Our toy brand sells beginners' camera drones for flying at home, and has them made under contract.
We need a foldable mini camera quadcopter that packs into our existing carrying case. The handset, charging lead and case are already sourced.

1. Volume: 100,000 aircraft a year.
2. Ready to fly with its blade guards fitted: at most 175 × 175 × 36 mm.
3. Folded, with guards off and propellers on, it must fit the case pocket of 105 × 90 × 36 mm.
4. Flying mass: at most 65 g.
5. Power: 3.7 V nominal supply, 15.5 W in hover, and 0.14 h (8.4 minutes) of hover per charge. With a low battery it must still lift 1.25 times its weight.
6. Each arm must bear 15 N at the motor, upward or against either end of its folding travel. It must stay open in flight and fold by hand.
7. The guards come off by hand. A drift into a wall at 0.5 m/s must not bring the blades to the wall.
8. Fixed forward camera, with 1920 × 1080 video at 20 frames a second over Wi-Fi to a phone. Control is from our 2.4 GHz handset.
9. The user changes the battery without tools and cannot fit it upside down. It charges only outside the aircraft, in under 3 hours, from our 5 V lead with a USB Micro-B plug (6.85 × 1.8 mm). It must be protected against short circuit, overcharge and deep discharge.
10. Use: dry, indoors or in calm air.
11. It must pass EN 71-1 and EN 62115.
12. Cost: at most US$14 ex works with battery, without handset, lead or case.

## Design

## What the case pocket and the battery dictate

Two needs set the scale. The pocket is 105 × 90 × 36 mm with the propellers on. The hover figure is 15.5 W at 3.7 V, or 4.2 A. Over 0.14 h that takes 4.2 × 0.14 = 0.59 Ah, so the cell is a 600 mAh pouch of 8 × 22 × 40 mm and 15 g. That leaves 2% for the deep-discharge cut-off and for ageing, which is too little. The cell needs more capacity; how much has to be worked out together with the mass, hover power and charging time that it adds.

The pieces sum to an estimated 56 g. That leaves 14 g, or 0.14 N, for each rotor in hover. The structural case is much larger: 15 N at an arm's end.

## Folding beside the body

| Choice | Option | Result |
|---|---|---|
| Arms | Swing under the belly | A 25 mm pod under a 22 mm body makes 47 mm; the limit is 36 |
| | **Vertical hinges beside the body** | 64 mm over the pods, 95 mm over parked blades |
| Drive | Brushless, direct | Three half-bridges a motor make 24 transistors; too dear for US$14 |
| | Brushed with gears | Adds four gear pairs and their bearings |
| | **Brushed coreless, direct** | One transistor a motor, propeller pressed on the shaft |
| Battery | Cell on a lead behind a hatch | The user handles leads and a small plug |
| | **Slide-in pack with blade contacts** | One push, and it can be keyed |

The hinges stand at x ±21.8 and y ±26.8 mm. Each arm is 21.1 mm long from hinge to rotor. It stands 30° off the cross axis when open and folds through 105°. Folded, the front and rear hubs on one side are only 12.8 mm apart. The blades therefore park parallel at 45°, which puts 9 mm between their centrelines.

The guards would meet the body during folding, so they come off first. The brief allows that.

## Lift from four 7 mm motors

The propeller is 55 mm across with 26 mm pitch. A 45 mm one would need 55/45 = 1.22 times the ideal hover power, and the battery has no such reserve.

The motor is a bought 7 × 16 mm type: 50,000 rpm free at 3.7 V, 0.6 ohm, 0.71 mN·m/A. I estimate 20,000 rpm in hover and 24,500 rpm at full throttle.

- Torque at full throttle: 2 A × 0.71 = 1.4 mN·m.
- Voltage: 1.81 V back-EMF, 1.26 V in winding, transistor and shunt, and 0.65 V in cell, protection and contacts make 3.7 V.
- Lift: (24,500 / 20,000)² = 1.5 times the weight, and an estimated 1.4 times at 3.5 V.

At the full 65 g, the low-battery figure would drop to 1.4 × 56/65 = 1.2, which misses the target. That is why the shell walls stay near 1 mm. By the same estimate, the aircraft may weigh at most 56 × 1.4/1.25 = 62.7 g with its larger cell.

A blocked motor would draw 3.7/0.6 = 6.2 A, but its plug is rated at 3 A. The controller therefore limits each motor to 3 A and all four to 10 A.

## A hinge without a lock

The arm's ring turns on a 3.8 mm boss of the lower shell, with 0.08 mm play a side. A lug of the upper shell closes it from above, and one 1.7 × 6 mm screw on the axis draws the lugs together. The end play totals 0.10 mm. Over the 5.3 mm thrust face, that lets the pod move about 0.4 mm up or down.

A sprung finger of the upper shell drops into a notch in the ring at both ends of travel. The estimated holding torque is 23 mN·m, or 23/21.1 = 1.1 N at the pod. The motor's reaction at its current limit is 3 × 0.71 = 2.1 mN·m, so the rotor alone doesn't fold the arm, and a hand still can. A wall ahead may fold it too: at 0.5 m/s, one front guard that takes the whole drift pushes with 0.5 × √(190 N/m × 0.056 kg) = 1.6 N, 18.3 mm to the side of the hinge. That is 30 mN·m, so the detent must hold more.

An upward load of 15 N bends the arm most where the lead channel leaves the ring: 15 × 16.8 = 252 N·mm on about 9 mm³ is 28 MPa. ABS bears about 42 MPa.

The ring has notches for folding either way, so one moulding serves all four corners.

## Guards that give way slowly

Each guard is a 131° arc of 38 mm radius on three thin struts. The band stands level with the blade tips, because a thin object or a child's finger at blade height would pass over a lower one. That stops only a finger's light touch, and only from outside. Above, below and toward the body the rotors stay open, as is usual on folding toy drones. The packaging and instructions must warn of them, and the test house must say whether that is enough or the guards must cover these sides.

At this height the band meets the tips itself, before the wall does, once it is pushed in by 37.4 − 27.5 = 9.9 mm. The struts are 1.8 mm wide and up to 2.2 mm deep. From the bending of one strut alone I estimate 0.19 N/mm, which absorbs 0.19 × 9.9² / 2 = 9 mJ. One guard therefore stops √(2 × 0.009 / 0.056) = 0.57 m/s, or 0.54 m/s at 62.7 g, if the arm stays open. A finger that presses with 0.19 × 9.9 = 1.9 N also bends the band onto the blades. Struts 1.4 mm wide and up to 1.9 mm deep would absorb 4.5 mJ and stop only 0.40 m/s.

The guard pushes onto the motor cap from below. A tooth holds it, and a peg in the arm's pocket sets its angle.

## A battery that goes in one way

The pack slides in from the tail between rails. It stops on two bulkheads, which also hold the plug's flanges, so its push does not reach the solder. Two tongues of the belly latch it and release at an estimated 8 N. An off-centre rib on the lid needs a groove in the tail, so an inverted pack is refused.

The USB socket faces down and the belly covers it, so the pack cannot charge in place. A board in the pack carries the charger, a protection circuit and a 15 A fuse. At 0.3 A, 600 mAh takes 2 hours plus the final taper.

## Pieces and processes

At 100,000 a year, moulds pay for every plastic piece. Openings in the side walls are formed where the mould halves shut on each other at about 3°, which avoids slides. The shells' main walls carry 1° of draft.

| Piece | Material | Process |
|---|---|---|
| Upper and lower shell | ABS, lacquered | Injection moulded |
| Arm | ABS | Injection moulded |
| Motor cap, guard, propellers | PP, for snaps and flexing | Injection moulded |
| Camera housing, face | ABS | Injection moulded |
| Camera rim | ABS, chromed | Injection moulded, plated |
| Battery tray and lid | ABS V0, around the cell | Injection moulded, welded together |
| Flight, camera and pack boards | FR4 | Etched, reflowed |
| Cell tape, barometer foam | Foam | Die cut |

Bought parts are the motors, cell, camera module, two 3 mm lamps, switch, connectors and eight self-tapping screws. The pack connector has two 7 A blades to a pole, or 14 A, against 10 A for the motors and 0.7 A for the other loads.

## Leads past a turning arm

Two 0.6 mm leads rise in a slit of the motor cap and run in a 1.9 mm channel under the arm. They pass round the pivot in a gutter of the lower lug. Folding sheds about 6 mm of lead, which goes into a bow inside the body.

Motor plugs have two ways, lamp plugs three and the link between the boards four. A lamp plug is too wide for a motor's socket. The camera's flat cable has a loop, so its plug can be pressed home from above.

## Assembly and service

Everything in the body goes in from above: camera board, camera, lamps, flight board, then the arms with motors and caps. After the leads are plugged in, the roof goes on with four screws. The battery, propellers and guards follow from outside, and the user can replace them without opening the body.

## Check against the brief

The model below still has the 600 mAh cell. This holds up its release, because the battery bay depends on the cell's size.

| Need | Verdict |
|---|---|
| 1. 100,000 a year | Processes suit it; supplier capacity to be confirmed |
| 2. 175 × 175 × 36 mm | Met: 157 × 153 × 32.4 mm |
| 3. Pocket 105 × 90 × 36 mm | Met: 95 × 78 × 32.4 mm, blades parked at 45° |
| 4. 65 g | 56 g by estimate with the 600 mAh cell; weigh the first samples |
| 5. 15.5 W, 0.14 h, 1.25 × weight | Run time missed: 0.6/4.2 = 0.143 h only if the cell is drained fully. Power and lift to be tested with the larger cell, whose mass worsens both; lift 1.4 × by estimate at 56 g |
| 6. 15 N, holds open, folds by hand | Arm 28 MPa under upward load, but its root and the detent must be strengthened; lugs, screws and stops to be tested |
| 7. Guards, 0.5 m/s | 0.57 m/s by estimate, 0.54 m/s at 62.7 g, but only if a stronger detent keeps the arm open; to be tested |
| 8. Video and handset | Camera module rated 1920 × 1080 at 20 frames/s; both links to be tested |
| 9. Battery | Tool-free, keyed and charged outside: met; charge time and protection to be tested |
| 10. Dry use | Met; the slots are open and nothing is sealed |
| 11. EN 71-1, EN 62115 | To be tested; the rotors stay open above, below and toward the body, and a push of 1.9 N bends the band onto the blades; struts and detent must be stiffened together |
| 12. US$14 | Not costed; served by brushed motors, one arm mould and moulds without slides |

Still open before release:

- Against a fold stop, 15 N at the pod may reach 36 MPa. Pushed at the propeller hub, the arm bears only about 13 N. The hub sits on the motor's shaft, so the arm's root must be made stouter.
- A guard needs about 11 N to pull off. The cap's clip holds roughly 10 N besides the grip on the motor, so try this on the first mouldings. If the cap comes off too, the guard's tooth must be shallower.
- On the ground, without rotor wash, the camera board may reach 85 °C in about two minutes. A temperature switch then stops the video but not the flight board. The board needs a heat spreader, or the buyer must be asked whether the video may pause.
- The emergency stop runs through the controller; there is no separate safety circuit. If a single fault can keep the rotors turning, which has to be worked out, a second cut-off must be added.

design.py (build123d, millimetres) builds the pieces and their assembly, and ends with product, the parts list, where each made piece names the folder of its shop programs. Its other words: bodies: what moves as one, the first standing still; joins: how the copies of a body hold; joints: a tree, each at 0 in the pose drawn; after: joints that move first; holds_by: the pair that keeps a setting, or hand, or load; lifted: off the floor for this move; stops: copies that meet at the end of a range; followers: pushed along until they touch; cables: drawn only; order: each copy with the way it comes from, and how far; show: about six seconds of the product at work; comes_out: pulls right out; limbs: a latch, tab or flap that bends as part of its piece; yearly: how many are made in a year; spec: the ratings, loads, sizes and flows of such a product; drives: what moves each axis; tools: tool points with their payload; balances: it walks, flies, swims or balances. Part 1 of 2:

FILE: design.py
"""Folding mini camera quadcopter: two shells, four folding arms with direct-drive rotors, plug-on guards
a fixed Wi-Fi camera and a slide-in battery. The nose points to -y; the feet stand on z = 0."""

import functools
import math

from build123d import *


# ---- mouldings
WALL, ROOF_WALL = 1.0, 1.1
THIN = 0.9  # least wall
DRAFT = 1.0
RIB_DRAFT = 0.6
SHUT_OFF = 3  # the lean of a window's edges, where the mould's halves shut on each other
PLAY = 0.1
CORNER_R = 0.4  # inside corners

# ---- axes
HINGE_X, HINGE_Y = 21.8, 26.8
ARM = 21.1  # hinge to rotor
SPREAD = 30  # an open arm against the cross axis
FOLD = 105  # folded, the aircraft is 64 wide
CORNERS = {"front right": (1, -1), "rear right": (1, 1), "rear left": (-1, 1), "front left": (-1, -1)}
BLADE_ANGLE = 48  # where the blades stand, against the cross axis

# ---- body, in plan: the right half, from the nose back
NOSE_Y, TAIL_Y = -41, 37
WAIST = 14.8
BROW, CHEEK, TEMPLE, SHOULDER, NECK = (10, -39.7), (14.4, -35.6), (17.6, -30.7), (18.5, -14.5), (WAIST, -9)
HIP = [(WAIST, 17.5), (19.2, 25), (19, 29), (16.5, 32.3), (11.5, 35.6)]
SEAM = 17

# ---- roof: arched along the body, with a crowned middle, two sloping facets and a rebate along the waist
ROOF_Z, ROOF_Y, ROOF_R = 26.7, 3, 390
CROWN, FACET = (10.3, -0.3), (21, -2.8)  # across, and below the ridge
REBATE = [(9.4, 0), (12, -1.2), (13, -3), (21, -3.8)]
REBATE_START = [(9, -1.6), (21, -17.6)]
TAIL_SLOPE = [(31.6, 26.2), (38.2, 21)]
ROOF_BEVEL = 0.8
BUTTON_D, BUTTON_SLOT, BUTTON_NECK, BUTTON_ROOT = 7.5, 1.15, 3.0, 4.8  # the slot is wide enough for a steel blade
BUTTON_PIN_Y, BUTTON_PIN_D, BUTTON_GAP = -1.5, 1.6, 0.1  # a press of 0.3 with 3.5 N strains the tongue by 0.7 %

# ---- belly
BELLY_Z = 5
FLOOR = BELLY_Z + WALL
BELLY_NOSE = [(11.8, -37.2), (WAIST, -33.6)]
CHIN = [(-37.2, 9.4), (-29, BELLY_Z)]
JAW = [(-40, 16.4), (-37, 14.4)]
CHEEK_Z, CHEEK_UNDER, CHEEK_SLOPE = 15, 12.6, 58
BILGE = 1.2  # chamfer along the belly
BAY_END = 32.4  # the belly stops here, and the battery's end closes the tail
GUIDE_Y = (-7, 3, 14)  # ribs that carry the flight board
RAIL_TOP, RAIL_PLAY = 8.4, 0.15  # a rail along each side guides the battery all the way in
KEEPER_X, KEEPER_Y, HEADROOM = 9.5, 25.5, 0.1  # two ribs under the roof keep it down at the mouth
VENT_X, VENT_Y, VENT_W, VENT_L = (-6, -3, 0, 3, 6), -21.5, 1.2, 9
# two tongues in the belly click into windows under the battery's nose; a pull of about 8 N rides it over their barbs
LATCH_X, LATCH_W, LATCH_SLOT, LATCH_ROOT, LATCH_EDGE = 7.6, 4.4, 1.1, -1.5, -11.4
LATCH_BARB, LATCH_RAMP, LATCH_LEAD, LATCH_PRELOAD = 0.9, 40, 32, 0.04

# ---- hinges, along (u) and across (v) the open arm
LUG_R, LUG_REACH, LUG_SPLAY = 5.3, 12, 20
LUG_Z0, LUG_EAVE, LUG_Z1, LUG_CAP_R = 11.4, 20.3, 21.8, 2.3
MOUTH_Z0, MOUTH_Z1, MOUTH_END = 13.4, 18.7, -6.8  # the lip under the mouth walls in a gutter for the leads
RECESS_D, SCREW_SEAT = 3.35, MOUTH_Z1 + WALL
PIVOT_D, THRUST_D = 3.8, 5.3
SIDE_PLAY, END_PLAY = 0.08, 0.05  # of the ring, on each side
RING_D, RING_Z, CAM_D, CAM_H = 6.3, 13.8, 7.9, 0.8
DETENT_DEPTH, DETENT_PRELOAD, DETENT_FLANK = 0.3, 0.2, 35  # about 1 N at the pod folds the arm; the finger is drawn unbent, by its preload into the notch
FINGER_TIP, FINGER_ROOT, FINGER_Z = (2.6, 0.9), (6, 1.05), LUG_Z1 - ROOF_WALL  # width and thickness; it tapers, so that it bends evenly
JAMB_R, JAMB_RIBS = CAM_D / 2 + 0.15, (-55, -100)  # the open stop is thickened and tied to the pivot
STOP = (4.6, 5.8)  # the stretch of the folded arm that a buttress meets

# ---- arm and pod
ARM_Z, ARM_W, ARM_EAVE, ARM_RIDGE, RIDGE_W = 14.3, 5.6, 16.1, 19.6, 1.2
ARM_STEP = (7.6, 8.2)
RING_TOP = MOUTH_Z1 - END_PLAY
LEAD_WAY, LEAD_WAY_Z, LEAD_GRIP, GRIP_END = 1.9, 17, 1.15, 9  # the channel is no wider than the leads need, so that the arm resists twisting
POCKET_W, POCKET_ROOM = 3.2, 0.3  # it widens for the guard's peg, with this room behind and over it
FUNNEL = (2.95, 4.8, 3.2, 15.3)  # from, to, width and top of the pocket in which the leads turn down into the gutter
POD_D, POD_TOP = 9, 25.3
COLLAR_D, COLLAR_TOP = 9.5, 17.2
POD_SLOT_W, POD_SLOT_Z = 1.5, 21  # the cooling slots run out at the top
KEY_W, KEY_R, KEY_TOP, KEY_HOOD_W = 3.2, 5.7, 19.1, 5.3
PRONG_ROOT, PRONG_TIP, KEY_BARB, KEY_LEDGE = 0.85, 0.8, 0.38, 18.3  # fitting strains a PP prong by 1.7 %
SNAP_ROOM = 0.25  # under the barbs, once the cap seats on the motor
CAP_D, CAP_SHOULDER, CAP_SLOT_W, CAP_SLOT_Z, CAP_SLOT_FLOOR = 8.9, 4.2, 2, 9.8, 2.75
FOOT_D, FOOT_H = 3, 2.2

# ---- coreless motor 7 x 16
MOTOR_D, MOTOR_L, MOTOR_NOSE, SHAFT_D, SHAFT_OUT = 7, 16, 2.5, 1, 5.5
MOTOR_Z = POD_TOP - WALL  # its front face
MOTOR_SEAT, SEAT_L = MOTOR_D - 0.1, 2.8  # a seat is straight for this length, and drafted beyond
POD_BORE, GRIP_RIB_D = MOTOR_D + 0.1, 0.8  # four ribs reach the seat's size; they are drawn as crushed by the can

# ---- propeller: radius, chord, thickness
PROP_D, PROP_PITCH, BLADE_Z, BLADE_EDGE = 55, 26, 28.8, 0.55  # blades as thick as the mould needs
BLADE = [(1, 2.6, 1.2), (4, 4.0, 1.1), (8, 6.6, 1.0), (12, 7.8, 0.95), (16, 7.8, 0.9), (20, 7.0, 0.9), (24, 5.6, 0.85), (PROP_D / 2, 2.6, 0.85)]
BLADE_STEEPEST = 30
HUB_D, HUB_Z0, HUB_Z1, HUB_BORE = 4, 25.7, 32.4, SHAFT_D - 0.05

# ---- guard
GUARD_R, GUARD_Z, GUARD_ARC, BAND_T, BAND_H, BAND_R, BEAD_D = 38, 28.9, 131, 1.2, 2.2, 0.4, 2.7  # the band is level with the blade tips
STRUT_W, STRUT_R, STRUT_Z, STRUT_BEND, STRUT_ANGLES = 1.8, 0.45, 11.1, 22, (-55, 0, 55)
STRUT_DEPTHS = (2.2, 2.1, 1.8, 1.3)  # at the sleeve, and at the start, middle and end of the bend
SLEEVE_D, SLEEVE_Z0, SLEEVE_Z1 = 11.2, 9.9, 13.4
SLEEVE_BORE, LAND_D = CAP_D + 0.36, CAP_D - 0.04  # three lands centre it, and the ring springs between them
CATCH_ANGLE, CATCH_W, CATCH_DEPTH, CATCH_Z, CATCH_RAMP = 60, 1.6, 0.3, 12.3, 30  # a tooth in the sleeve, a notch in the cap
PEG_R, PEG_D, PEG_TOP, TAB_W, TAB_TOP = 6.8, 3.0, 15.2, 3.8, 11.4

# ---- camera and lamps
CAMERA_W, CAMERA_H, CAMERA_R = 18, 9.2, 1.2
CAMERA_Z = BELLY_Z + CAMERA_H / 2
RIM_W, RIM_DEPTH, FACE_DEPTH, CAMERA_DEPTH, HOOD_TOP = 1.3, 1.8, 0.4, 5.8, 18.6
CAMERA_BACK = NOSE_Y + CAMERA_DEPTH
CAMERA_BAY, BROW_Z = CAMERA_W / 2 + 0.25, 20.2
EAR_X, EAR_Z0, EAR_Z1, EAR_PLAY = 10.4, 11.5, 16.7, 0.05  # the ears are cemented in their slots
FACE_PIN_X, FACE_PIN_D = 6.3, 1.2
FACE_INSET = RIM_W + 0.15
FACE_END = CAMERA_W / 2 - FACE_INSET  # the face has flanges on its long sides only, so that the rim's rebate leaves 0.5 for the gate's vestige
LENS_RING_D, BARREL_D, GLASS_D = 5.9, 4.6, 3.9
MODULE_W, MODULE_T, GLASS_T = 6.5, 2.7, 1
LAMP_X, LAMP_Y, LAMP_Z = 12.6, -33, 18.3  # the back of its flange
LAMP_D, LAMP_FLANGE, LAMP_L, LAMP_LEG, LAMP_PITCH = 3, 3.8, 5.2, 2, 2.54

# ---- battery
PACK_W, PACK_Y0, PACK_Y1 = 24.8, -12.9, 36.1
BAY = PACK_W / 2 + 0.2
CELL_T, CELL_W, CELL_L, CELL_Y, CELL_TAB_X, CELL_TAB_Z = 8, 22, 40, 14.6, 7.5, 9
TAPE = (16, 30, 0.5)
SWELL = 0.1 * CELL_T  # free room over the cell
TRAY_FLOOR, TRAY_R = FLOOR + WALL, 1
CELL_Z = TRAY_FLOOR + TAPE[2]
TRAY_TOP = CELL_Z + CELL_T + SWELL
PACK_TOP = TRAY_TOP + 0.95
PACK_KEY_X, PACK_KEY_W, PACK_KEY_H = 3.5, 1, 0.9  # a rib on the lid passes a groove in the tail, and only the right way up
LIP_Z, WING = 2.6, (16.2, 33.6)  # the end wall hangs below the belly as a pull lip, and stands out at each side for a pinch
LID_TAB_W, LID_TAB_H = 6, 1
CONTACTS, CONTACT_PITCH, CONTACT_Z, CONTACT_W, CONTACT_H, CONTACT_L = 4, 2.5, 14, 10.3, 3.2, 4.3
SOCKET_SILL = CONTACT_Z - CONTACT_H / 2 - PLAY
CONTACT_GAP, CONTACT_FLOAT = 0.4, 0.25  # the pack ends on the bulkheads, not on the plug; the socket's springs follow the blades
BLADE_CONTACT, TAIL_D, TAIL_OUT = (0.6, 2.0), 0.8, 0.8
FLANGE_X, FLANGE_T, FLANGE_Y, FLANGE_PLAY = 6.6, 1.2, -14.6, 0.05  # the plug's flanges stand in slots of the bulkheads, which take push and pull
USB_W, USB_H, USB_L, USB_OUT = 7.5, 2.45, 5, 0.7  # USB Micro-B receptacle; it takes the standard plug of 6.85 x 1.8

# ---- boards
BOARD_T = 0.8
FLIGHT_Z = 19.4
FLIGHT_TOP = FLIGHT_Z + BOARD_T
FLIGHT_PLAN = [(10.4, -30.4), (10.4, -24.6), (13.4, -24.6), (13.4, 21)]  # right half
FLIGHT_SCREW, HOLDER, HOLDER_D = (11.2, -15), (10.6, -2), 2
WIFI_Z = 10
WIFI_PLAN = [(9.2, -33.4), (9.2, -31.4), (13.2, -31.4), (13.2, -17)]
WIFI_SCREW = (10.4, -20.6)
PACK_BOARD_W, PACK_BOARD_H, PACK_BOARD_Y = 22.4, TRAY_TOP - TRAY_FLOOR - PLAY, PACK_Y0 + CONTACT_L + BOARD_T
PACK_BOARD_Z = TRAY_FLOOR + PACK_BOARD_H / 2
POST_D = 3
BATTERY_PLUG_Y = PACK_Y0 - 1.6
SWITCH_H, SWITCH_BODY, SWITCH_TRAVEL = 2.5, 1.7, 0.2
BAROMETER, FOAM, FOAM_Z = (-6.5, -7), (5, 5, 6), FLIGHT_TOP  # the roof squeezes the foam on the sensor by 30 %
PLUG_PITCH, SOCKET_H, WIRE_D = 1.2, 1.5, 0.6  # Pico-EZmate wire-to-board connectors
MOTOR_WAYS, LAMP_WAYS, LINK_WAYS = 2, 3, 4  # a lamp's plug, its middle way empty, is too wide for a motor's socket
# sockets: x, y, and the turn about z; unturned, the leads leave toward -y
MOTOR_SOCKETS = {"front right": (10, -20.8, 90), "rear right": (9.6, 17.4, 180), "rear left": (-9.6, 17.4, 180), "front left": (-10, -20.8, -90)}
LAMP_SOCKETS = {side: (side * 6.9, -26.7, side * 90) for side in (1, -1)}
FLIGHT_LINK, WIFI_LINK = (0, -27, 0), (0, -20.2, 0)
FLEX_Y, FLEX_SOCKET, FLEX_PLUG, FLEX_STACK = -29.4, (7.9, 2.6, 0.8), (7, 1.6), 1  # SlimStack board-to-board connector, 24 ways at 0.4
STIFFENER, FLEX_LOOP = (8.4, 3.4, 0.4), 16.8  # behind the plug; the top of the flat cable's loop
FLIGHT_AERIAL, WIFI_AERIAL = (0, 19.4), (7.2, -18.6)

# ---- thread-forming screws: diameter, length, head, head height
PIVOT_SCREW, BOARD_SCREW = (1.7, 6, 3.2, 1.4), (1.4, 4, 2.7, 1.15)
PILOT = 0.8

UP = (Align.CENTER, Align.CENTER, Align.MIN)
SIDES = (1, -1)


# ================================================================ shapes that many features use
def polar(r, angle):
    return r * math.cos(math.radians(angle)), r * math.sin(math.radians(angle))


def both_halves(points):
    return [*points, *((-x, y) for x, y in reversed(points))]


def polygon(points, inset=0.0):
    with BuildSketch() as sketch:
        with BuildLine():
            Polyline(*points, close=True)
        make_face()
        if inset:
            offset(amount=-inset, kind=Kind.INTERSECTION)
    return sketch.sketch


def rectangle(x0, x1, y0, y1):
    return polygon([(x0, y0), (x1, y0), (x1, y1), (x0, y1)])


def rounded(width, height, radius, at=(0, 0)):
    with BuildSketch() as sketch:
        with Locations(at):
            RectangleRounded(width, height, radius)
    return sketch.sketch


def prism(outline, z0, z1, angle=DRAFT):
    """The outline drawn from z0 to z1, narrowing on the way by the draft."""
    way = (0, 0, math.copysign(1, z1 - z0))
    with BuildPart() as part:
        extrude(Pos(0, 0, z0) * outline, amount=abs(z1 - z0), dir=way)
        if angle:
            draft([face for face in part.faces() if abs(face.normal_at().Z) < 0.5], Plane((0, 0, z0), z_dir=way), angle)
    return part.part


def pin(x, y, tip_d, z0, z1, angle=RIB_DRAFT):
    """A round post or core pin from its root at z0 to its tip at z1."""
    height = abs(z1 - z0)
    with BuildPart() as part:
        with Locations(Plane((x, y, z0), z_dir=(0, 0, z1 - z0))):
            Cone(tip_d / 2 + height * math.tan(math.radians(angle)), tip_d / 2, height, align=UP)
    return part.part


def eased(shape, end, radius=CORNER_R):
    """Rounds the edges of the lowest (0) or the highest (-1) face."""
    with BuildPart() as part:
        add(shape)
        fillet(part.faces().sort_by(Axis.Z)[end].outer_wire().edges(), radius)
    return part.part


def across(profile, x0, x1):
    """A side profile (y, z) drawn from x0 to x1."""
    with BuildPart() as part:
        extrude(Plane.YZ.offset(x0) * profile, amount=x1 - x0, dir=(1, 0, 0))
    return part.part


def along(profile, y0, y1):
    """A cross section (x, z) drawn from y0 to y1."""
    with BuildPart() as part:
        extrude(Plane.XZ.offset(-y0) * profile, amount=y1 - y0, dir=(0, 1, 0))
    return part.part


def turned(profile):
    """A half section (r, z) turned about z."""
    with BuildPart() as part:
        revolve(Plane.XZ * profile, Axis.Z)
    return part.part


def pair(shape):
    """A feature of the right side, and its mirror image."""
    return [shape, shape.mirror(Plane.YZ)]


def at_hinges(shape):
    """A feature drawn about one hinge (x along the open arm, y toward the waist), at all four."""
    front = shape.moved(Location((HINGE_X, -HINGE_Y), -SPREAD))
    return [*pair(front), *pair(front.mirror(Plane.XZ))]


def roof_height(y):
    return ROOF_Z - (y - ROOF_Y) ** 2 / (2 * ROOF_R)


# ================================================================ the skin; with an inset, the room behind it
def body_plan(inset=0.0, head_only=False):
    left = lambda point: (-point[0], point[1])
    rear = [(2 * NECK[0] - SHOULDER[0], 2 * NECK[1] - SHOULDER[1]), (2 * NECK[0] - SHOULDER[0], 0)] if head_only else [NECK, *HIP]
    with BuildSketch() as plan:
        with BuildLine():
            ThreePointArc(left(BROW), (0, NOSE_Y), BROW)
            for side in (tuple, left):
                ThreePointArc(side(BROW), side(CHEEK), side(TEMPLE))
                Polyline(*map(side, (TEMPLE, SHOULDER, *rear)))
            if head_only:
                Line(rear[-1], left(rear[-1]))
            else:
                ThreePointArc(rear[-1], (0, TAIL_Y), left(rear[-1]))
        make_face()
        if inset:
            offset(amount=-inset, kind=Kind.INTERSECTION)
    return plan.sketch


def lug_plan(inset=0.0):
    r, turn = LUG_R - inset, LUG_SPLAY - 90
    outer = Vector(polar(r, turn))
    root = outer - Vector(polar(LUG_REACH - 3 + inset, LUG_SPLAY))
    with BuildSketch() as plan:
        with BuildLine():
            ThreePointArc(outer, (r, 0), (0, r))
            Polyline((0, r), (-LUG_REACH - inset, r), root, outer)
        make_face()
    return plan.sketch


def arched(section):
    """A section (x, height over the ridge) run along the arch of the roof."""
    hub = Axis((0, ROOF_Y, ROOF_Z - ROOF_R), (1, 0, 0))
    with BuildPart() as part:
        revolve((Plane.XZ.offset(-ROOF_Y) * Pos(0, ROOF_Z) * section).rotate(hub, -8), hub, 16)
    return part.part


def end_radius(corner, y):
    """The radius in plan of the nose or the tail."""
    return (corner[0] ** 2 + (corner[1] - y) ** 2) / (2 * abs(corner[1] - y))


def tail_slope(inset):
    radius = end_radius(HIP[-1], TAIL_Y)
    section = [(y - TAIL_Y + radius, z) for y, z in (*TAIL_SLOPE, (42, 21), (42, 30), (TAIL_SLOPE[0][0], 30))]
    return Pos(0, TAIL_Y - radius) * turned(polygon(section, -inset))


def brow_bevel(inset):
    """Breaks the roof's edge over the camera."""
    z, radius = roof_height(NOSE_Y), end_radius(BROW, NOSE_Y)
    return Pos(0, NOSE_Y + radius) * turned(polygon([(radius + 0.5, z - ROOF_BEVEL - 0.6), (radius + 0.5, z + 1), (radius - ROOF_BEVEL - 1.1, z + 1)], -inset)) & prism(rectangle(-14, 14, -45, -35), BROW_Z, ROOF_Z + 1, 0)


def between(a, b):
    """A place at a whose y runs toward b."""
    return Location(a, math.degrees(math.atan2(a[0] - b[0], b[1] - a[1])))


def temple_facet(inset):
    """Straightens the roof's edge over a lamp."""
    z = roof_height(CHEEK[1]) - 1.3
    return between(BROW, TEMPLE) * along(polygon([(-1.45, z + 3), (0.95, z - 3), (4, z - 3), (4, z + 3)], -inset), -3, 15)


@functools.cache
def upper_skin(inset=0.0, radius=0.0):
    """radius rounds the corners between walls and roof."""
    with BuildSketch() as roof:
        with BuildLine():
            ThreePointArc((-CROWN[0], CROWN[1] - inset), (0, -inset), (CROWN[0], CROWN[1] - inset))
            Polyline(*both_halves([(CROWN[0], CROWN[1] - inset), (FACET[0], FACET[1] - inset), (FACET[0], -14)]))
        make_face()
    rebate = arched(polygon([*REBATE, (REBATE[-1][0], 1), (REBATE[0][0], 1)], -inset))
    rebate &= prism(polygon([*REBATE_START, (REBATE_START[1][0] + 3, 45), (REBATE_START[0][0] - 3, 45)], -inset), ROOF_Z, LUG_EAVE - 2, 12)
    foot = SEAM - inset
    with BuildPart() as lug:
        add(prism(lug_plan(inset), foot, LUG_EAVE - 0.6 * inset))
        eave = lug.faces().sort_by(Axis.Z)[-1]
        rise = LUG_Z1 - LUG_EAVE - 0.4 * inset
        add(prism(Pos(0, 0, -eave.center().Z) * eave, eave.center().Z, LUG_Z1 - inset, math.degrees(math.atan2(LUG_R - LUG_CAP_R - 0.8 * inset, rise))))
        if radius:
            fillet(lug.edges().filter_by_position(Axis.Z, eave.center().Z - 0.01, eave.center().Z + 0.01), radius)
    with BuildPart() as skin:
        add(prism(body_plan(inset), foot, ROOF_Z + 1))
        add(arched(roof.sketch), mode=Mode.INTERSECT)
        add([tail_slope(inset), *pair(rebate)], mode=Mode.SUBTRACT)
        add([brow_bevel(inset), *pair(temple_facet(inset))], mode=Mode.SUBTRACT)
        if radius:
            walls = skin.faces().filter_by(lambda face: abs(face.normal_at().Z) < 0.1)
            fillet(walls.edges().filter_by(lambda edge: edge.bounding_box().min.Z > SEAM and edge.center().Y > TEMPLE[1] and edge.length > 3), radius)
        add(at_hinges(lug.part))
    return skin.part


@functools.cache
def lower_skin(inset=0.0, radius=0.0):
    """radius rounds the corners between the walls and floors of lugs and hips."""
    top, bottom = SEAM + inset, BELLY_Z + inset
    chin = across(polygon([CHIN[0], (-42, 12), (-42, 2), (-23.4, 2)], -inset), -20, 20)
    chin -= prism(rectangle(-CAMERA_BAY + inset + 0.1, CAMERA_BAY - inset - 0.1, -44, -20), SEAM, 0)  # a keel stays behind the camera
    run = (CHIN[1][0] - CHIN[0][0]) * math.sin(math.atan2(WAIST - BELLY_NOSE[0][0], BELLY_NOSE[1][1] - BELLY_NOSE[0][1]))
    drop = CHIN[0][1] - BELLY_Z
    jowl = between(*BELLY_NOSE) * along(polygon([(run, CHIN[0][1] + drop), (-2 * run, BELLY_Z - drop), (run, BELLY_Z - drop)], -inset), -3, 16)
    jowl &= prism(rectangle(BELLY_NOSE[0][0] - 1.5, 20, -45, 0), 0, CHEEK_UNDER - 1, 0)
    bilge = along(polygon([(WAIST - BILGE - 3, BELLY_Z - 2.8), (WAIST + 3, BELLY_Z - 2.8), (WAIST + 3, BELLY_Z + BILGE + 3.2)], -inset), -45, 45)
    with BuildPart() as cheeks:
        add(prism(body_plan(inset, head_only=True), top, CHEEK_Z + 0.6 * inset))
        under = cheeks.faces().sort_by(Axis.Z)[0]
        add(prism(Pos(0, 0, -under.center().Z) * under, under.center().Z, CHEEK_UNDER + 0.6 * inset, CHEEK_SLOPE))
        add(across(polygon([*JAW, (-33, 11.7), (-43, 11.7), (-43, 18.4)], -inset), -20, 20), mode=Mode.SUBTRACT)
    bay = prism(rectangle(-CAMERA_BAY - 0.25 - inset, CAMERA_BAY + 0.25 + inset, -46, CAMERA_BACK + 0.35 + inset), 3, SEAM + 2)
    hips, lug = (prism(plan, top, LUG_Z0 + inset) for plan in (polygon(both_halves(HIP[:-1]), inset), lug_plan(inset)))
    if radius:
        hips, lug = eased(hips, 0, radius), eased(lug, 0, radius)
    with BuildPart() as skin:
        add(prism(polygon(both_halves([*BELLY_NOSE, (WAIST, BAY_END)]), inset), top, bottom))
        add([chin, *pair(jowl), *pair(bilge)], mode=Mode.SUBTRACT)
        add(cheeks.part)
        add(hips)
        add(at_hinges(lug))
        add(bay, mode=Mode.SUBTRACT)
    return skin.part


def mouth(z):
    """The lug's opening between the seam and z. Its end on the closed side stops the open arm."""
    half = ARM_W / 2
    flank = lambda height: -0.05 - half + (half - RIDGE_W / 2) * (height - ARM_EAVE) / (ARM_RIDGE - ARM_EAVE)
    jamb = [(flank(SEAM), SEAM), (flank(MOUTH_Z1), MOUTH_Z1)] if z > SEAM else [(-half / 2, MOUTH_Z0), (-half, ARM_Z), (-half - 0.05, SEAM)]
    section = polygon([*jamb, (LUG_R + 1, jamb[-1][1]), (LUG_R + 1, jamb[0][1])])
    return across(section, -10, 10) & prism(rectangle(MOUTH_END, 8, -4, LUG_R + 0.2), SEAM, z, SHUT_OFF)


def camera_window():
    """In the upper shell's nose, under the brow."""
    return prism(rectangle(-CAMERA_BAY, CAMERA_BAY, NOSE_Y - 1, CAMERA_BACK), SEAM, BROW_Z, SHUT_OFF)


def lamp_arch():
    """In the upper shell, over the right lamp."""
    with BuildSketch() as arch:
        with Locations((LAMP_X, LAMP_Z)):
            Circle(LAMP_D / 2 + PLAY)
            Rectangle(LAMP_D + 2 * PLAY, 2, align=(Align.CENTER, Align.MAX))
    return along(arch.sketch, NOSE_Y, LAMP_Y + 0.6)


def ear_slot():
    """In the lower shell, for the camera's right ear. Its edges toward the camera lean more than the faces that are cemented."""
    x, faces = CAMERA_BAY + 0.1, (CAMERA_BACK - WALL - EAR_PLAY, CAMERA_BACK + EAR_PLAY)
    return prism(rectangle(x, EAR_X + 0.5, *faces), EAR_Z0, SEAM + 1, -RIB_DRAFT) + prism(rectangle(x - 0.05, x + 0.05, *faces), EAR_Z0, SEAM + 1, -SHUT_OFF)


def cable_window():
    """In the lower shell, behind the camera, for its flat cable."""
    return prism(rectangle(-7, 7, CAMERA_BACK - 1, CAMERA_BACK + 2), SEAM + 1, WIFI_Z, SHUT_OFF)


def battery_way():
    """In the lower shell's tail, flared at the mouth."""
    return prism(polygon(both_halves([(BAY - 0.05, BAY_END - 1.5), (BAY + 0.55, BAY_END + 0.3)])), FLOOR, SEAM + 1, -SHUT_OFF)


def lamp_seat(d, y0, y1):
    with BuildSketch() as section:
        with Locations((LAMP_X, LAMP_Z)):
            Circle(d / 2)
    return along(section.sketch, y0, y1)


def wedge(nose, width, thickness):
    """A blunt wedge that points at the pivot, with its nose at that radius."""
    flank = 0.6
    half = [(-nose, width / 2 - flank / math.tan(math.radians(DETENT_FLANK))), (-nose - flank, width / 2), (-nose - thickness, width / 2)]
    return polygon([*half, *((u, -v) for u, v in reversed(half))])


def detent_finger():
    """Hangs from the lug's roof; a lead-in at its tip eases it onto the cam."""
    nose, (width, thickness) = CAM_D / 2 - DETENT_DEPTH - DETENT_PRELOAD, FINGER_TIP
    sections = {RING_Z - 0.35: wedge(nose + 0.25, width - 0.1, thickness - 0.26), RING_Z: wedge(nose, width, thickness), RING_Z + CAM_H: wedge(nose, width, thickness),
                FINGER_Z: wedge(nose - 0.07, *FINGER_ROOT), LUG_Z1: wedge(nose - 0.07, *FINGER_ROOT)}
    with BuildPart() as part:
        loft([Pos(0, 0, z) * section for z, section in sections.items()], ruled=True)
    return part.part


def detent_notch():
    """Its floor lies clear of the finger's nose, so that the finger bears on both flanks and leaves no play."""
    clear = 0.1
    outline = wedge(CAM_D / 2 - DETENT_DEPTH - clear, FINGER_TIP[0] - 2 * clear / math.tan(math.radians(DETENT_FLANK)), 1)
    return prism(outline, RING_Z - 1, RING_Z + CAM_H + 1, 0)


def latch_barb():
    """Side view: a steep ramp holds the battery against its stop, a gentle one lets it in."""
    rise = lambda height, angle: height / math.tan(math.radians(angle))
    foot = LATCH_EDGE - rise(LATCH_PRELOAD, LATCH_RAMP)
    crest = foot + rise(LATCH_BARB, LATCH_RAMP)
    end = crest + 0.15 + rise(LATCH_BARB, LATCH_LEAD)
    return [(foot, FLOOR - 0.3), (foot, FLOOR), (crest, FLOOR + LATCH_BARB), (crest + 0.15, FLOOR + LATCH_BARB), (end, FLOOR), (end, FLOOR - 0.3)]


def latch_plan():
    """The right tongue: x from and to, and the y of its tip."""
    return LATCH_X - LATCH_W / 2, LATCH_X + LATCH_W / 2, LATCH_EDGE - 0.2


def bulkhead():
    """Stops the battery, and holds a flange of its plug in a slot; sizes at the top."""
    x0, x1, y0, y1 = CONTACT_W / 2 + 0.25, FLANGE_X + 0.25, FLANGE_Y - FLANGE_T / 2 - FLANGE_PLAY, FLANGE_Y + FLANGE_T / 2 + FLANGE_PLAY
    plan = polygon([(x0, PACK_Y0), (x0, y1), (x1, y1), (x1, y0), (x0, y0), (x0, y0 - WALL), (x1 + WALL, y0 - WALL), (x1 + WALL, y1), (WAIST - 0.7, y1), (WAIST - 0.7, PACK_Y0)])
    lead_in = prism(rectangle(x0 - 1, x1 + 0.3, y0 - 0.3, y1 + 0.3), TRAY_TOP, TRAY_TOP - 0.6, 30)
    slot = prism(rectangle(x0 - 1, x1, y0, y1), CONTACT_Z, TRAY_TOP, -RIB_DRAFT) + prism(rectangle(x0 - 1, x1, y0, y1), CONTACT_Z, BELLY_Z, RIB_DRAFT)
    return prism(plan, TRAY_TOP, BELLY_Z + 0.5, -RIB_DRAFT) - slot - lead_in


# ================================================================ shells
def screw_recesses():
    return at_hinges(pin(0, 0, RECESS_D, LUG_Z1 + 0.2, SCREW_SEAT, DRAFT))


def pivot_corings():
    return at_hinges(pin(0, 0, 3, LUG_Z0 - 0.2, RING_Z - END_PLAY - WALL, DRAFT))


@functools.cache
def make_upper_shell():
    skin, room = upper_skin(), upper_skin(ROOF_WALL, ROOF_WALL / 2)  # inside corners of half the wall
    stock = upper_skin(WALL / 2)  # ribs and posts end inside the wall
    ceiling = PACK_TOP + HEADROOM
    with BuildSketch() as slot:
        Circle(BUTTON_D / 2)
        with Locations((0, BUTTON_ROOT / 2)):
            Rectangle(BUTTON_NECK + 2 * BUTTON_SLOT, BUTTON_ROOT)
        Circle(BUTTON_D / 2 - BUTTON_SLOT, mode=Mode.SUBTRACT)
        with Locations((0, BUTTON_ROOT / 2 + 0.5)):
            Rectangle(BUTTON_NECK, BUTTON_ROOT + 1, mode=Mode.SUBTRACT)
    inside = [
        *at_hinges(pin(0, 0, THRUST_D, LUG_Z1, MOUTH_Z1)),
        *at_hinges(detent_finger()),
        *pair(pin(*HOLDER, HOLDER_D, ROOF_Z, ceiling + 0.4) + pin(*HOLDER, HOLDER_D - 0.8, ceiling + 0.4, ceiling, 45)),  # keep the battery down and clock the flight board
        *pair(prism(rectangle(KEEPER_X - 0.6, KEEPER_X + 0.6, KEEPER_Y, TAIL_Y), ceiling, ROOF_Z, -RIB_DRAFT)),
        *(rib for y in GUIDE_Y[1:] for rib in pair(prism(rectangle(BAY, WAIST, y - 0.5, y + 0.5), ROOF_Z - 3, FLIGHT_TOP))),  # pinch the board
        prism(rectangle(-7, 7, CAMERA_BACK - 1.25, CAMERA_BACK), ROOF_Z - 1, HOOD_TOP + 0.05),  # keeps the camera down
        pin(0, BUTTON_PIN_Y, BUTTON_PIN_D, ROOF_Z, FLIGHT_TOP + SWITCH_H + BUTTON_GAP),
    ]
    with BuildPart() as shell:
        add(skin)
        add(room, mode=Mode.SUBTRACT)
        add(at_hinges(mouth(MOUTH_Z1 + 1)), mode=Mode.SUBTRACT)
        add(camera_window(), mode=Mode.SUBTRACT)
        add(pair(lamp_arch()), mode=Mode.SUBTRACT)
        add(pair(prism(rectangle(LAMP_X - 2, LAMP_X + 2.03, LAMP_Y - 1.1, LAMP_Y + 0.6), SEAM - 1, LAMP_Z + 2)), mode=Mode.SUBTRACT)
        # the battery's way in, with the groove for its key
        add(prism(rectangle(-BAY - 0.15, BAY + 0.15, BAY_END, 45), SEAM - 1, ceiling), mode=Mode.SUBTRACT)
        add(prism(rectangle(PACK_KEY_X - PACK_KEY_W, PACK_KEY_X + PACK_KEY_W, BAY_END, 45), SEAM - 1, ceiling + PACK_KEY_H + 0.2), mode=Mode.SUBTRACT)
        below = prism(rectangle(-30, 30, -45, 45), SEAM, 0, 0)
        add([feature & stock.fuse(below) for feature in inside])
        add(prism(slot.sketch, ROOF_Z - 1.5, ROOF_Z + 0.5, 0), mode=Mode.SUBTRACT)
        add(screw_recesses(), mode=Mode.SUBTRACT)
        add(at_hinges(pin(0, 0, PIVOT_SCREW[0] + 0.2, MOUTH_Z1 - 1, SCREW_SEAT + 0.5)), mode=Mode.SUBTRACT)
        add(at_hinges(pin(0, 0, PIVOT_D - 0.6, MOUTH_Z1 - 0.1, MOUTH_Z1 + 0.2, 45)), mode=Mode.SUBTRACT)  # a cone seats the pivot's tip
    return shell.part


@functools.cache
def make_lower_shell():
    skin, room = lower_skin(), eased(lower_skin(WALL, WALL / 2), 0)  # inside corners of half the wall in the lugs
    stock = lower_skin(WALL / 2)
    near, far = (Vector(along_arm, ARM_W / 2).rotate(Axis.Z, FOLD) for along_arm in STOP)
    buttress = polygon([(near.X, near.Y), (far.X, far.Y), (MOUTH_END - 2, far.Y), (MOUTH_END - 2, near.Y)])
    pivot = turned(polygon([(0, LUG_Z0 + 0.5), (THRUST_D / 2 + 0.04, LUG_Z0 + 0.5), (THRUST_D / 2, RING_Z - END_PLAY), (PIVOT_D / 2, RING_Z - END_PLAY),
                            (PIVOT_D / 2 - 0.045, MOUTH_Z1 - 0.1), (PIVOT_D / 2 - 0.345, MOUTH_Z1 + 0.2), (0, MOUTH_Z1 + 0.2)]))
    jamb = prism(polygon([(0, 0), polar(9, -20), polar(9, -110)]), LUG_Z0, SEAM, RIB_DRAFT) & prism(lug_plan(WALL / 2), SEAM, LUG_Z0 + 0.5)
    jamb -= [pin(0, 0, 2 * JAMB_R, SEAM + 1, LUG_Z0), mouth(MOUTH_Z0 - 1)]
    jamb += [prism(rectangle(2, JAMB_R + 0.4, -0.6, 0.6), LUG_Z0 + 0.5, RING_Z - 2 * PLAY).rotate(Axis.Z, angle) for angle in JAMB_RIBS]
    rail = PACK_W / 2 - (TRAY_TOP - RAIL_TOP) * math.tan(math.radians(RIB_DRAFT)) + RAIL_PLAY
    x0, x1, tip = latch_plan()
    latch_slot = polygon([(x0 - LATCH_SLOT, LATCH_ROOT), (x0 - LATCH_SLOT, tip - LATCH_SLOT), (x1 + LATCH_SLOT, tip - LATCH_SLOT), (x1 + LATCH_SLOT, LATCH_ROOT),
                          (x1, LATCH_ROOT), (x1, tip), (x0, tip), (x0, LATCH_ROOT)])
    inside = [
        *(rib for y in GUIDE_Y for rib in pair(prism(rectangle(BAY - 0.1, WAIST, y - 0.6, y + 0.6), BELLY_Z, SEAM, RIB_DRAFT))),
        *pair(prism(rectangle(rail, WAIST, PACK_Y0 - 0.5, BAY_END), RAIL_TOP, BELLY_Z, -RIB_DRAFT)),
        *pair(prism(rectangle(WAIST - WALL - 0.02, WAIST - 0.1, HIP[0][1] - 1, BAY_END), TRAY_TOP, LUG_Z0, -RIB_DRAFT)),  # fences the rear leads' slack off from the battery
        *pair(prism(rectangle(CAMERA_BAY + 0.7, 17, LAMP_Y, LAMP_Y + 1.1), FLOOR, SEAM, RIB_DRAFT)),  # behind the lamp's flange
        *pair(pin(*WIFI_SCREW, POST_D, BELLY_Z, WIFI_Z)), *pair(bulkhead()),
        *pair(prism(rectangle(2.4, 3.6, CAMERA_BACK + 0.8, WIFI_PLAN[0][1] + 0.8), BELLY_Z, WIFI_Z)),  # under the camera board's front edge
    ]
    with BuildPart() as shell:
        add(skin)
        add(room, mode=Mode.SUBTRACT)
        add(at_hinges(mouth(MOUTH_Z0 - 1)), mode=Mode.SUBTRACT)
        add([feature & stock for feature in inside])
        add([*at_hinges(pivot), *at_hinges(jamb), *at_hinges(prism(buttress, LUG_Z0 + 0.5, ARM_EAVE, RIB_DRAFT))])
        add(pair(pin(*FLIGHT_SCREW, POST_D, BELLY_Z + 0.5, FLIGHT_Z)))
        # tabs locate the upper shell and carry the flight board; others back the lamps
        add([tab for y in GUIDE_Y for tab in pair(prism(rectangle(BAY + 0.05, WAIST - ROOF_WALL - PLAY, y - 0.46, y + 0.46), SEAM, FLIGHT_Z, RIB_DRAFT))])
        add(pair(prism(rectangle(LAMP_X - 1.6, LAMP_X + 1.6, LAMP_Y + 0.13, LAMP_Y + 0.97), SEAM, LAMP_Z - 0.35)))
        # the battery's way in and its latch
        add(battery_way(), mode=Mode.SUBTRACT)
        add(across(polygon([(BAY_END - 0.9, FLOOR + 0.02), (BAY_END + 0.1, FLOOR - 0.45), (BAY_END + 0.1, FLOOR + 0.02)]), -BAY, BAY), mode=Mode.SUBTRACT)
        add(pair(prism(latch_slot, FLOOR + 0.1, BELLY_Z - 0.1, 0)), mode=Mode.SUBTRACT)
        add(pair(across(polygon(latch_barb()), x0 + 0.35, x1 - 0.35)))
        # slots for the camera's ears, a window for its flat cable, and beds for the lamps
        add(pair(ear_slot()), mode=Mode.SUBTRACT)
        add(cable_window(), mode=Mode.SUBTRACT)
        add([*pair(lamp_seat(LAMP_D + 2 * PLAY, NOSE_Y, LAMP_Y - 0.5)), *pair(lamp_seat(LAMP_FLANGE + 2 * PLAY, LAMP_Y - 1.15, LAMP_Y + 0.11))], mode=Mode.SUBTRACT)
        add([prism(rounded(VENT_W, VENT_L, 0.5, (x, VENT_Y)), FLOOR + 0.2, BELLY_Z - 0.2) for x in VENT_X], mode=Mode.SUBTRACT)
        add(pivot_corings(), mode=Mode.SUBTRACT)
        add(at_hinges(pin(0, 0, PILOT * PIVOT_SCREW[0] - 0.06, MOUTH_Z1 + 1, LUG_Z0 + 1, 0.5)), mode=Mode.SUBTRACT)
        for at, z in ((FLIGHT_SCREW, FLIGHT_Z), (WIFI_SCREW, WIFI_Z)):
            add(pair(pin(*at, PILOT * BOARD_SCREW[0] - 0.03, z + 0.5, z - BOARD_SCREW[1] + 0.1, 0.5)), mode=Mode.SUBTRACT)
    return shell.part


# ================================================================ arm, cap, guard, propeller
def arm_hollows():
    """What is open from below: the pivot's bore, the lead channel, the peg's pocket, the motor's seat and the notch for the cap's clip."""
    r = PIVOT_D / 2 + SIDE_PLAY
    bore = turned(polygon([(0, RING_Z), (r + 0.3, RING_Z), (r, RING_Z + 0.3), (r - 0.045, RING_TOP), (0, RING_TOP)]))
    half = POCKET_W / 2 + 0.03
    pocket = prism(rectangle(ARM - PEG_R - PEG_D / 2 - POCKET_ROOM, ARM - POD_D / 2, -half, half), ARM_Z, PEG_TOP + POCKET_ROOM)
    grip = prism(rectangle(FUNNEL[1] - 0.5, GRIP_END, -LEAD_GRIP / 2, LEAD_GRIP / 2), ARM_Z, LEAD_WAY_Z, RIB_DRAFT)  # the root stays stout, and nips the leads
    funnel = prism(rectangle(FUNNEL[0] - 1, FUNNEL[1], -FUNNEL[2] / 2, FUNNEL[2] / 2), RING_Z, FUNNEL[3]) - pin(0, 0, 2 * FUNNEL[0], RING_TOP, RING_Z - 0.1)
    lead_way = prism(rectangle(FUNNEL[1] + 1.4, ARM - 2, -LEAD_WAY / 2, LEAD_WAY / 2), ARM_Z, LEAD_WAY_Z)
    seat = turned(polygon([(0, ARM_Z), (POD_BORE / 2 + 0.37, ARM_Z), (POD_BORE / 2 + 0.07, ARM_Z + 0.5), (POD_BORE / 2, MOTOR_Z - SEAT_L), (POD_BORE / 2, MOTOR_Z),
                           (MOTOR_NOSE / 2 + 0.3, MOTOR_Z), (MOTOR_NOSE / 2 + 0.28, POD_TOP), (0, POD_TOP)]))
    rib = turned(polygon([(0, MOTOR_Z - SEAT_L - 1), (0.1, MOTOR_Z - SEAT_L - 1), (GRIP_RIB_D / 2, MOTOR_Z - SEAT_L + 0.2), (GRIP_RIB_D / 2, MOTOR_Z + 0.1), (0, MOTOR_Z + 0.1)]))
    seat -= [place * rib for place in PolarLocations((MOTOR_SEAT + GRIP_RIB_D) / 2, 4, 45)]
    return [bore, pocket, grip, funnel, lead_way, Pos(ARM, 0) * seat, key_notch() & key_hood()]


def key_notch():
    return prism(rectangle(ARM + CAP_D / 2, ARM + KEY_R + 1, -KEY_W / 2 - PLAY, KEY_W / 2 + PLAY), ARM_Z, KEY_TOP, RIB_DRAFT)


def key_hood():
    return prism(rounded(4, KEY_HOOD_W, 0.6, (ARM + KEY_R - 2, 0)), ARM_Z, KEY_LEDGE - SNAP_ROOM)


def pod_slots():
    slot = prism(rectangle(MOTOR_D / 2 - 0.25, POD_D, -POD_SLOT_W / 2 - 0.08, POD_SLOT_W / 2 + 0.08), POD_TOP + 0.5, POD_SLOT_Z)
    return [slot.moved(Location((ARM, 0), angle)) for angle in range(0, 360, 90)]


@functools.cache
def make_arm():
    beam = across(polygon(both_halves([(ARM_W / 2, ARM_Z), (ARM_W / 2 - 0.03, ARM_EAVE), (RIDGE_W / 2, ARM_RIDGE)])), 0, ARM)
    beam -= along(polygon([(-1, RING_TOP), (ARM_STEP[0], RING_TOP), (ARM_STEP[1], ARM_RIDGE + 0.1), (-1, ARM_RIDGE + 0.1)]), -4, 4)
    ring = turned(polygon([(0, RING_Z), (CAM_D / 2, RING_Z), (CAM_D / 2, RING_Z + CAM_H), (RING_D / 2 + 0.05, RING_Z + CAM_H + 0.45), (RING_D / 2, RING_TOP), (0, RING_TOP)]))
    pod = turned(polygon([(0, ARM_Z), (COLLAR_D / 2, ARM_Z), (COLLAR_D / 2 - 0.05, COLLAR_TOP), (POD_D / 2 + 0.03, COLLAR_TOP + 0.1),
                          (POD_D / 2 - 0.05, POD_TOP - 0.4), (POD_D / 2 - 0.45, POD_TOP), (0, POD_TOP)]))
    with BuildPart() as arm:
        add([ring, beam, Pos(ARM, 0) * pod, key_hood()])
        for turn in (-FOLD, 0, FOLD):  # detent notches: open, and folded either way
            add(detent_notch(), rotation=(0, 0, turn), mode=Mode.SUBTRACT)
        add(arm_hollows(), mode=Mode.SUBTRACT)
        add(pod_slots(), mode=Mode.SUBTRACT)
    return arm.part


def cap_hollow():
    """The motor's seat with its shoulder, and under it the room where the leads turn."""
    seat, rear = MOTOR_SEAT / 2, MOTOR_Z - MOTOR_L
    return turned(polygon([(0, FOOT_H + 1), (1.6, FOOT_H + 1), (seat - 0.45, CAP_SHOULDER + 0.4), (seat - 0.35, rear), (seat, rear),
                           (seat, rear + SEAT_L), (seat + 0.03, ARM_Z - 0.5), (seat + 0.3, ARM_Z), (0, ARM_Z)]))


def catch_foot():
    """Where the lower ramp of the guard's tooth meets the cap's face."""
    return CATCH_Z - CATCH_DEPTH / math.tan(math.radians(CATCH_RAMP))


def catch_notch():
    notch = prism(rectangle(MOTOR_D / 2 - 0.3, CAP_D, -CATCH_W / 2 - 0.3, CATCH_W / 2 + 0.3), ARM_Z, catch_foot())
    return notch.rotate(Axis.Z, CATCH_ANGLE) & pin(0, 0, CAP_D + 0.1, ARM_Z, catch_foot(), SHUT_OFF)


def cap_slots():
    """Three cooling slots, and the slit in which the leads rise."""
    outside = CAP_D / 2 + 1
    slot = prism(rectangle(CAP_SLOT_FLOOR, outside, -CAP_SLOT_W / 2 - 0.1, CAP_SLOT_W / 2 + 0.1), FOOT_H, CAP_SLOT_Z)
    slit = prism(rectangle(-outside, -CAP_SLOT_FLOOR, -LEAD_WAY / 2 - 0.12, LEAD_WAY / 2 + 0.12), FOOT_H, ARM_Z + 0.5, RIB_DRAFT)
    return [*(slot.rotate(Axis.Z, angle) for angle in (-90, 0, 90)), slit]


@functools.cache
def make_motor_cap():
    r, half_key = CAP_D / 2, KEY_W / 2
    inner = half_key - 0.04 - PRONG_ROOT
    prong = polygon([(inner - 0.25, ARM_Z), (half_key - 0.04, ARM_Z), (half_key, KEY_LEDGE), (half_key + KEY_BARB, KEY_LEDGE), (half_key + KEY_BARB - 0.01, KEY_LEDGE + 0.1),
                     (half_key - 0.05, KEY_TOP), (half_key - PRONG_TIP + 0.02, KEY_TOP), (inner, ARM_Z + 0.35), (inner - 0.07, ARM_Z + 0.12)])
    prong = across(prong, r, KEY_R) & prism(rectangle(r + 0.13, KEY_R - 0.05, -3, 3), ARM_Z, KEY_TOP, RIB_DRAFT)
    with BuildSketch() as half:
        with BuildLine():
            Polyline((0, 0), (FOOT_D / 2 - 0.05, 0), (FOOT_D / 2 + 0.05, FOOT_H), (FOOT_D / 2 + 0.6, FOOT_H), (r - 0.15, CAP_SHOULDER),
                     (r, SLEEVE_Z1 - SEAT_L), (r, SLEEVE_Z1), (r + 0.02, ARM_Z), (0, ARM_Z), close=True)
        make_face()
        fillet(half.vertices().group_by(Axis.Y)[0].sort_by(Axis.X)[-1], 0.8)
        fillet(half.vertices().filter_by_position(Axis.Y, FOOT_H - 0.01, FOOT_H + 0.01).sort_by(Axis.X)[0], 0.3)
    with BuildPart() as cap:
        revolve(Plane.XZ * half.sketch, Axis.Z)
        add(prism(rectangle(r - 0.5, KEY_R - 0.05, 0.04 - half_key, half_key - 0.04), ARM_Z, SLEEVE_Z1))  # the clip's base stops the guard
        add([prong, prong.mirror(Plane.XZ)])  # two barbed prongs clock the cap and clip over the arm's hood
        add([cap_hollow(), catch_notch()], mode=Mode.SUBTRACT)
        add(cap_slots(), mode=Mode.SUBTRACT)
    return cap.part


def strut_line():
    """Radius and height where a strut's bend starts, at its middle, and where it enters the band."""
    sweep_angle = math.degrees(math.acos(1 - (GUARD_Z - BAND_H / 2 + 0.3 - STRUT_Z) / STRUT_BEND))
    start = GUARD_R - polar(STRUT_BEND, sweep_angle)[1]
    return [(start + polar(STRUT_BEND, a)[1], STRUT_Z + STRUT_BEND - polar(STRUT_BEND, a)[0]) for a in (0, sweep_angle / 2, sweep_angle)]

@functools.cache
def make_guard():
    bend, root = strut_line(), SLEEVE_D / 2 - 0.6
    with BuildPart() as strut:
        with BuildLine(Plane.XZ) as line:
            ThreePointArc(*bend)
        path = line.line.edge()
        places = [Plane((root, 0, STRUT_Z), x_dir=(0, 1, 0), z_dir=(1, 0, 0)), *(Plane(path @ t, x_dir=(0, 1, 0), z_dir=path % t) for t in (0, 0.5, 1))]
        sections = [place * rounded(STRUT_W, depth, STRUT_R) for place, depth in zip(places, STRUT_DEPTHS)]
        loft(sections[:2])
        sweep(sections[1:], path, multisection=True)
        blend = [(GUARD_R - BAND_T / 2 - 0.15, GUARD_Z - 3.9), (GUARD_R + BAND_T / 2 + 0.1, GUARD_Z - 1.2), (GUARD_R + BAND_T / 2 + 0.1, GUARD_Z - 0.2), (GUARD_R - BAND_T / 2 - 0.15, GUARD_Z - 0.2)]
        add(along(polygon(blend), -STRUT_W / 2 - 0.06, STRUT_W / 2 + 0.06))
    bore, crest = SLEEVE_BORE / 2, CAP_D / 2 - CATCH_DEPTH
    rise = math.tan(math.radians(CATCH_RAMP))
    tooth = along(polygon([(bore + 0.2, CATCH_Z - (bore + 0.2 - crest) / rise), (crest, CATCH_Z), (bore + 0.2, SLEEVE_Z1 - 0.05)]), -CATCH_W / 2, CATCH_W / 2)
    land = along(polygon([(bore + 0.2, SLEEVE_Z0), (LAND_D / 2, SLEEVE_Z0), (LAND_D / 2, SLEEVE_Z1 - 0.8), (bore + 0.2, SLEEVE_Z1 - 0.2)]), -0.5, 0.5)
    sleeve = turned(polygon([(bore, SLEEVE_Z0), (SLEEVE_D / 2 - 0.02, SLEEVE_Z0), (SLEEVE_D / 2, STRUT_Z), (SLEEVE_D / 2 - 0.05, SLEEVE_Z1), (bore + 0.3, SLEEVE_Z1), (bore, SLEEVE_Z1 - 0.5)]))
    with BuildSketch() as tab:
        with Locations((-PEG_R, 0)):
            Circle(TAB_W / 2)
            Rectangle(PEG_R - bore - 0.2, TAB_W, align=(Align.MIN, Align.CENTER))
    with BuildPart() as guard:
        revolve((Plane.XZ * rounded(BAND_T, BAND_H, BAND_R, (GUARD_R, GUARD_Z))).rotate(Axis.Z, -GUARD_ARC / 2), Axis.Z, GUARD_ARC)
        with Locations((0, 0, GUARD_Z)), PolarLocations(GUARD_R, 2, -GUARD_ARC / 2, GUARD_ARC, endpoint=True):
            Sphere(BEAD_D / 2)
        for angle in STRUT_ANGLES:
            add(strut.part, rotation=(0, 0, angle))
        add(tooth, rotation=(0, 0, CATCH_ANGLE))
        with PolarLocations(0, 3):
            add(land)
        add([sleeve, prism(tab.sketch, SLEEVE_Z0, TAB_TOP, 0), pin(-PEG_R, 0, PEG_D, TAB_TOP, PEG_TOP)])  # the peg enters the arm's pocket and clocks the guard
        chamfer(guard.edges().filter_by_position(Axis.Z, PEG_TOP - 0.01, PEG_TOP + 0.01).filter_by(GeomType.CIRCLE), 0.3)
    return guard.part


def blade_chord(r, chord):
    """Half the chord, across and up, at the blade angle that the pitch gives."""
    return polar(chord / 2, min(BLADE_STEEPEST, math.degrees(math.atan2(PROP_PITCH, 2 * math.pi * r))))


def propeller(hand):
    """hand = 1 turns anticlockwise seen from above, -1 clockwise."""
    with BuildPart() as blade:
        for r, chord, thickness in BLADE:
            y, z = blade_chord(r, chord)
            y, edge = hand * y, BLADE_EDGE / 2
            with BuildSketch(Plane.YZ.offset(r)):
                with BuildLine():
                    ThreePointArc((-y, BLADE_Z - z + edge), (0, BLADE_Z + thickness - edge + 0.1), (y, BLADE_Z + z + edge))
                    Line((y, BLADE_Z + z + edge), (y, BLADE_Z + z - edge))
                    ThreePointArc((y, BLADE_Z + z - edge), (0, BLADE_Z - edge + 0.1), (-y, BLADE_Z - z - edge))
                    Line((-y, BLADE_Z - z - edge), (-y, BLADE_Z - z + edge))
                make_face()
        loft()
    r, bore, shaft_end = HUB_D / 2, HUB_BORE / 2, MOTOR_Z + SHAFT_OUT
    with BuildSketch() as half:
        with BuildLine():
            Polyline((0, HUB_Z1), (0, shaft_end), (bore, shaft_end), (bore, HUB_Z0 + 0.3), (bore + 0.3, HUB_Z0), (r - 0.15, HUB_Z0), (r, BLADE_Z - 1.4), (r, HUB_Z1 - r))
            RadiusArc((r, HUB_Z1 - r), (0, HUB_Z1), -r)
        make_face()
    with BuildPart() as part:
        revolve((Plane.XZ * half.sketch).rotate(Axis.Z, 90), Axis.Z)
        with PolarLocations(0, 2):
            add(blade.part)
    return part.part


def make_propeller_a():
    return propeller(1)


def make_propeller_b():
    return propeller(-1)


# ================================================================ camera: z runs back from its front, y is down
def camera_plan(inset=0.0):
    return rounded(CAMERA_W - 2 * inset, CAMERA_H - 2 * inset, max(CAMERA_R - inset / 2, 0.3))


def camera_skin(inset=0.0):
    """A box that grows toward the back, with a rounded hood that fills the nose."""
    front, back, hood = RIM_DEPTH + inset, CAMERA_DEPTH + inset, CAMERA_Z - HOOD_TOP + inset
    top, bottom = -CAMERA_H / 2 + 0.1 + inset, CAMERA_H / 2 - inset
    with BuildSketch() as side:
        with BuildLine():
            Polyline((top, front), (bottom - 0.1, front), (bottom, back), (hood, back), (hood + 0.02, CAMERA_DEPTH - 1.1 + 0.9 * inset))
            RadiusArc((hood + 0.02, CAMERA_DEPTH - 1.1 + 0.9 * inset), (top, front), -6)
        make_face()
    return across(side.sketch, -12, 12) & prism(rounded(CAMERA_W - 2 * inset, 20, CAMERA_R - inset / 2, (0, bottom - 9.98)), back, front)


def camera_ears():
    return prism(rectangle(-EAR_X, EAR_X, CAMERA_Z - EAR_Z1, CAMERA_Z - EAR_Z0), CAMERA_DEPTH, CAMERA_DEPTH - WALL)


def make_camera_housing():
    with BuildPart() as housing:
        add([camera_skin(), camera_ears()])
        add(eased(camera_skin(WALL), 0, 0.25), mode=Mode.SUBTRACT)
        add(pair(prism(rectangle(MODULE_W / 2 + PLAY, MODULE_W / 2 + PLAY + 1.2, -2, 2), RIM_DEPTH + 0.5, CAMERA_DEPTH - 1)))  # locate the module
        add(pin(0, 0, BARREL_D + 2 * PLAY, CAMERA_DEPTH, RIM_DEPTH - 0.5), mode=Mode.SUBTRACT)
        add(pair(pin(FACE_PIN_X, 0, FACE_PIN_D + 2 * PLAY, CAMERA_DEPTH, RIM_DEPTH - 0.5)), mode=Mode.SUBTRACT)
    return housing.part


def rim_rebate():
    return prism(camera_plan(THIN), RIM_DEPTH, RIM_DEPTH - THIN)  # takes the face


def make_camera_rim():
    with BuildPart() as rim:
        add(prism(camera_plan(), RIM_DEPTH, 0))
        chamfer(rim.faces().sort_by(Axis.Z)[0].edges(), 0.3)
        add(prism(camera_plan(RIM_W), 0, RIM_DEPTH, 5), mode=Mode.SUBTRACT)
        add(rim_rebate(), mode=Mode.SUBTRACT)
    return rim.part


def face_hole():
    return pin(0, 0, BARREL_D + 2 * PLAY, RIM_DEPTH, FACE_DEPTH - 0.3)


def make_camera_face():
    front = RIM_DEPTH - THIN
    with BuildPart() as face:
        add(prism(rounded(2 * FACE_END, CAMERA_H - 2 * (THIN + PLAY), CORNER_R), RIM_DEPTH, front))
        add(prism(camera_plan(FACE_INSET), RIM_DEPTH, FACE_DEPTH))
        add(pin(0, 0, LENS_RING_D - 0.6, FACE_DEPTH, FACE_DEPTH - 0.3, 35))
        add(pair(pin(FACE_PIN_X, 0, FACE_PIN_D, RIM_DEPTH, RIM_DEPTH + 1.2)))
        add(face_hole(), mode=Mode.SUBTRACT)
    return face.part


def make_camera_module():
    with BuildPart() as module:
        with Locations((0, 0, RIM_DEPTH + WALL)):
            Box(MODULE_W, MODULE_W, MODULE_T, align=UP)
        with Locations((0, 0, FACE_DEPTH)):
            Cylinder(BARREL_D / 2, RIM_DEPTH + WALL - FACE_DEPTH, align=UP)
            Cylinder(GLASS_D / 2, GLASS_T, align=UP, mode=Mode.SUBTRACT)
    return module.part


def make_camera_lens():
    with BuildPart() as lens:
        with BuildSketch(Plane.XZ):
            with BuildLine():
                edge = Polyline((0, FACE_DEPTH - 0.2), (0, FACE_DEPTH + GLASS_T), (GLASS_D / 2, FACE_DEPTH + GLASS_T), (GLASS_D / 2, FACE_DEPTH + 0.2))
                RadiusArc(edge @ 1, edge @ 0, 5)
            make_face()
        revolve(axis=Axis.Z)
    return lens.part


def make_lamp():
    """3 mm LED, with its legs cropped."""
    with BuildPart() as lamp:
        Cylinder(LAMP_D / 2, LAMP_L, align=UP)
        fillet(lamp.edges().group_by(Axis.Z)[-1], LAMP_D / 2 - 0.05)
        Cylinder(LAMP_FLANGE / 2, 1, align=UP)
        with Locations((0, 0, -LAMP_LEG)), GridLocations(LAMP_PITCH, 0, 2, 1):
            Box(0.5, 0.5, LAMP_LEG, align=UP)
    return lamp.part


# ================================================================ battery
def pack_plan(inset=0.0):
    return rounded(PACK_W - 2 * inset, PACK_Y1 - PACK_Y0 - 2 * inset, 1.6 - inset, (0, (PACK_Y0 + PACK_Y1) / 2))


def tray_skin():
    """A box whose end wall runs on downward as the pull lip, and to each side as a wing."""
    corner = (PACK_W / 2 - 0.3, PACK_Y1)
    with BuildSketch() as end_wall:
        add(polygon(both_halves([(corner[0] - 0.3, PACK_Y1 - 1.25), (WING[0] - 0.65, WING[1] - 1.05), WING, corner])))
        fillet(end_wall.vertices(), 0.45)
    with BuildPart() as skin:
        add(eased(prism(pack_plan(), TRAY_TOP, FLOOR, RIB_DRAFT), 0, TRAY_R))
        add(eased(prism(end_wall.sketch, TRAY_TOP, LIP_Z, RIB_DRAFT), 0, 0.25))
    return skin.part


def lid_tab(play=0.0):
    """Fills a notch in the tray's end wall."""
    return prism(rectangle(-LID_TAB_W / 2 - play, LID_TAB_W / 2 + play, PACK_Y1 - WALL - 5 * play, PACK_Y1 + 5 * play), TRAY_TOP, TRAY_TOP - LID_TAB_H - play)


def socket_window(reach=1):
    """In the tray's front wall, from that far ahead of it."""
    return prism(rectangle(-CONTACT_W / 2 - PLAY, CONTACT_W / 2 + PLAY, PACK_Y0 - reach, PACK_Y0 + 2), SOCKET_SILL, TRAY_TOP + 0.5, -SHUT_OFF)
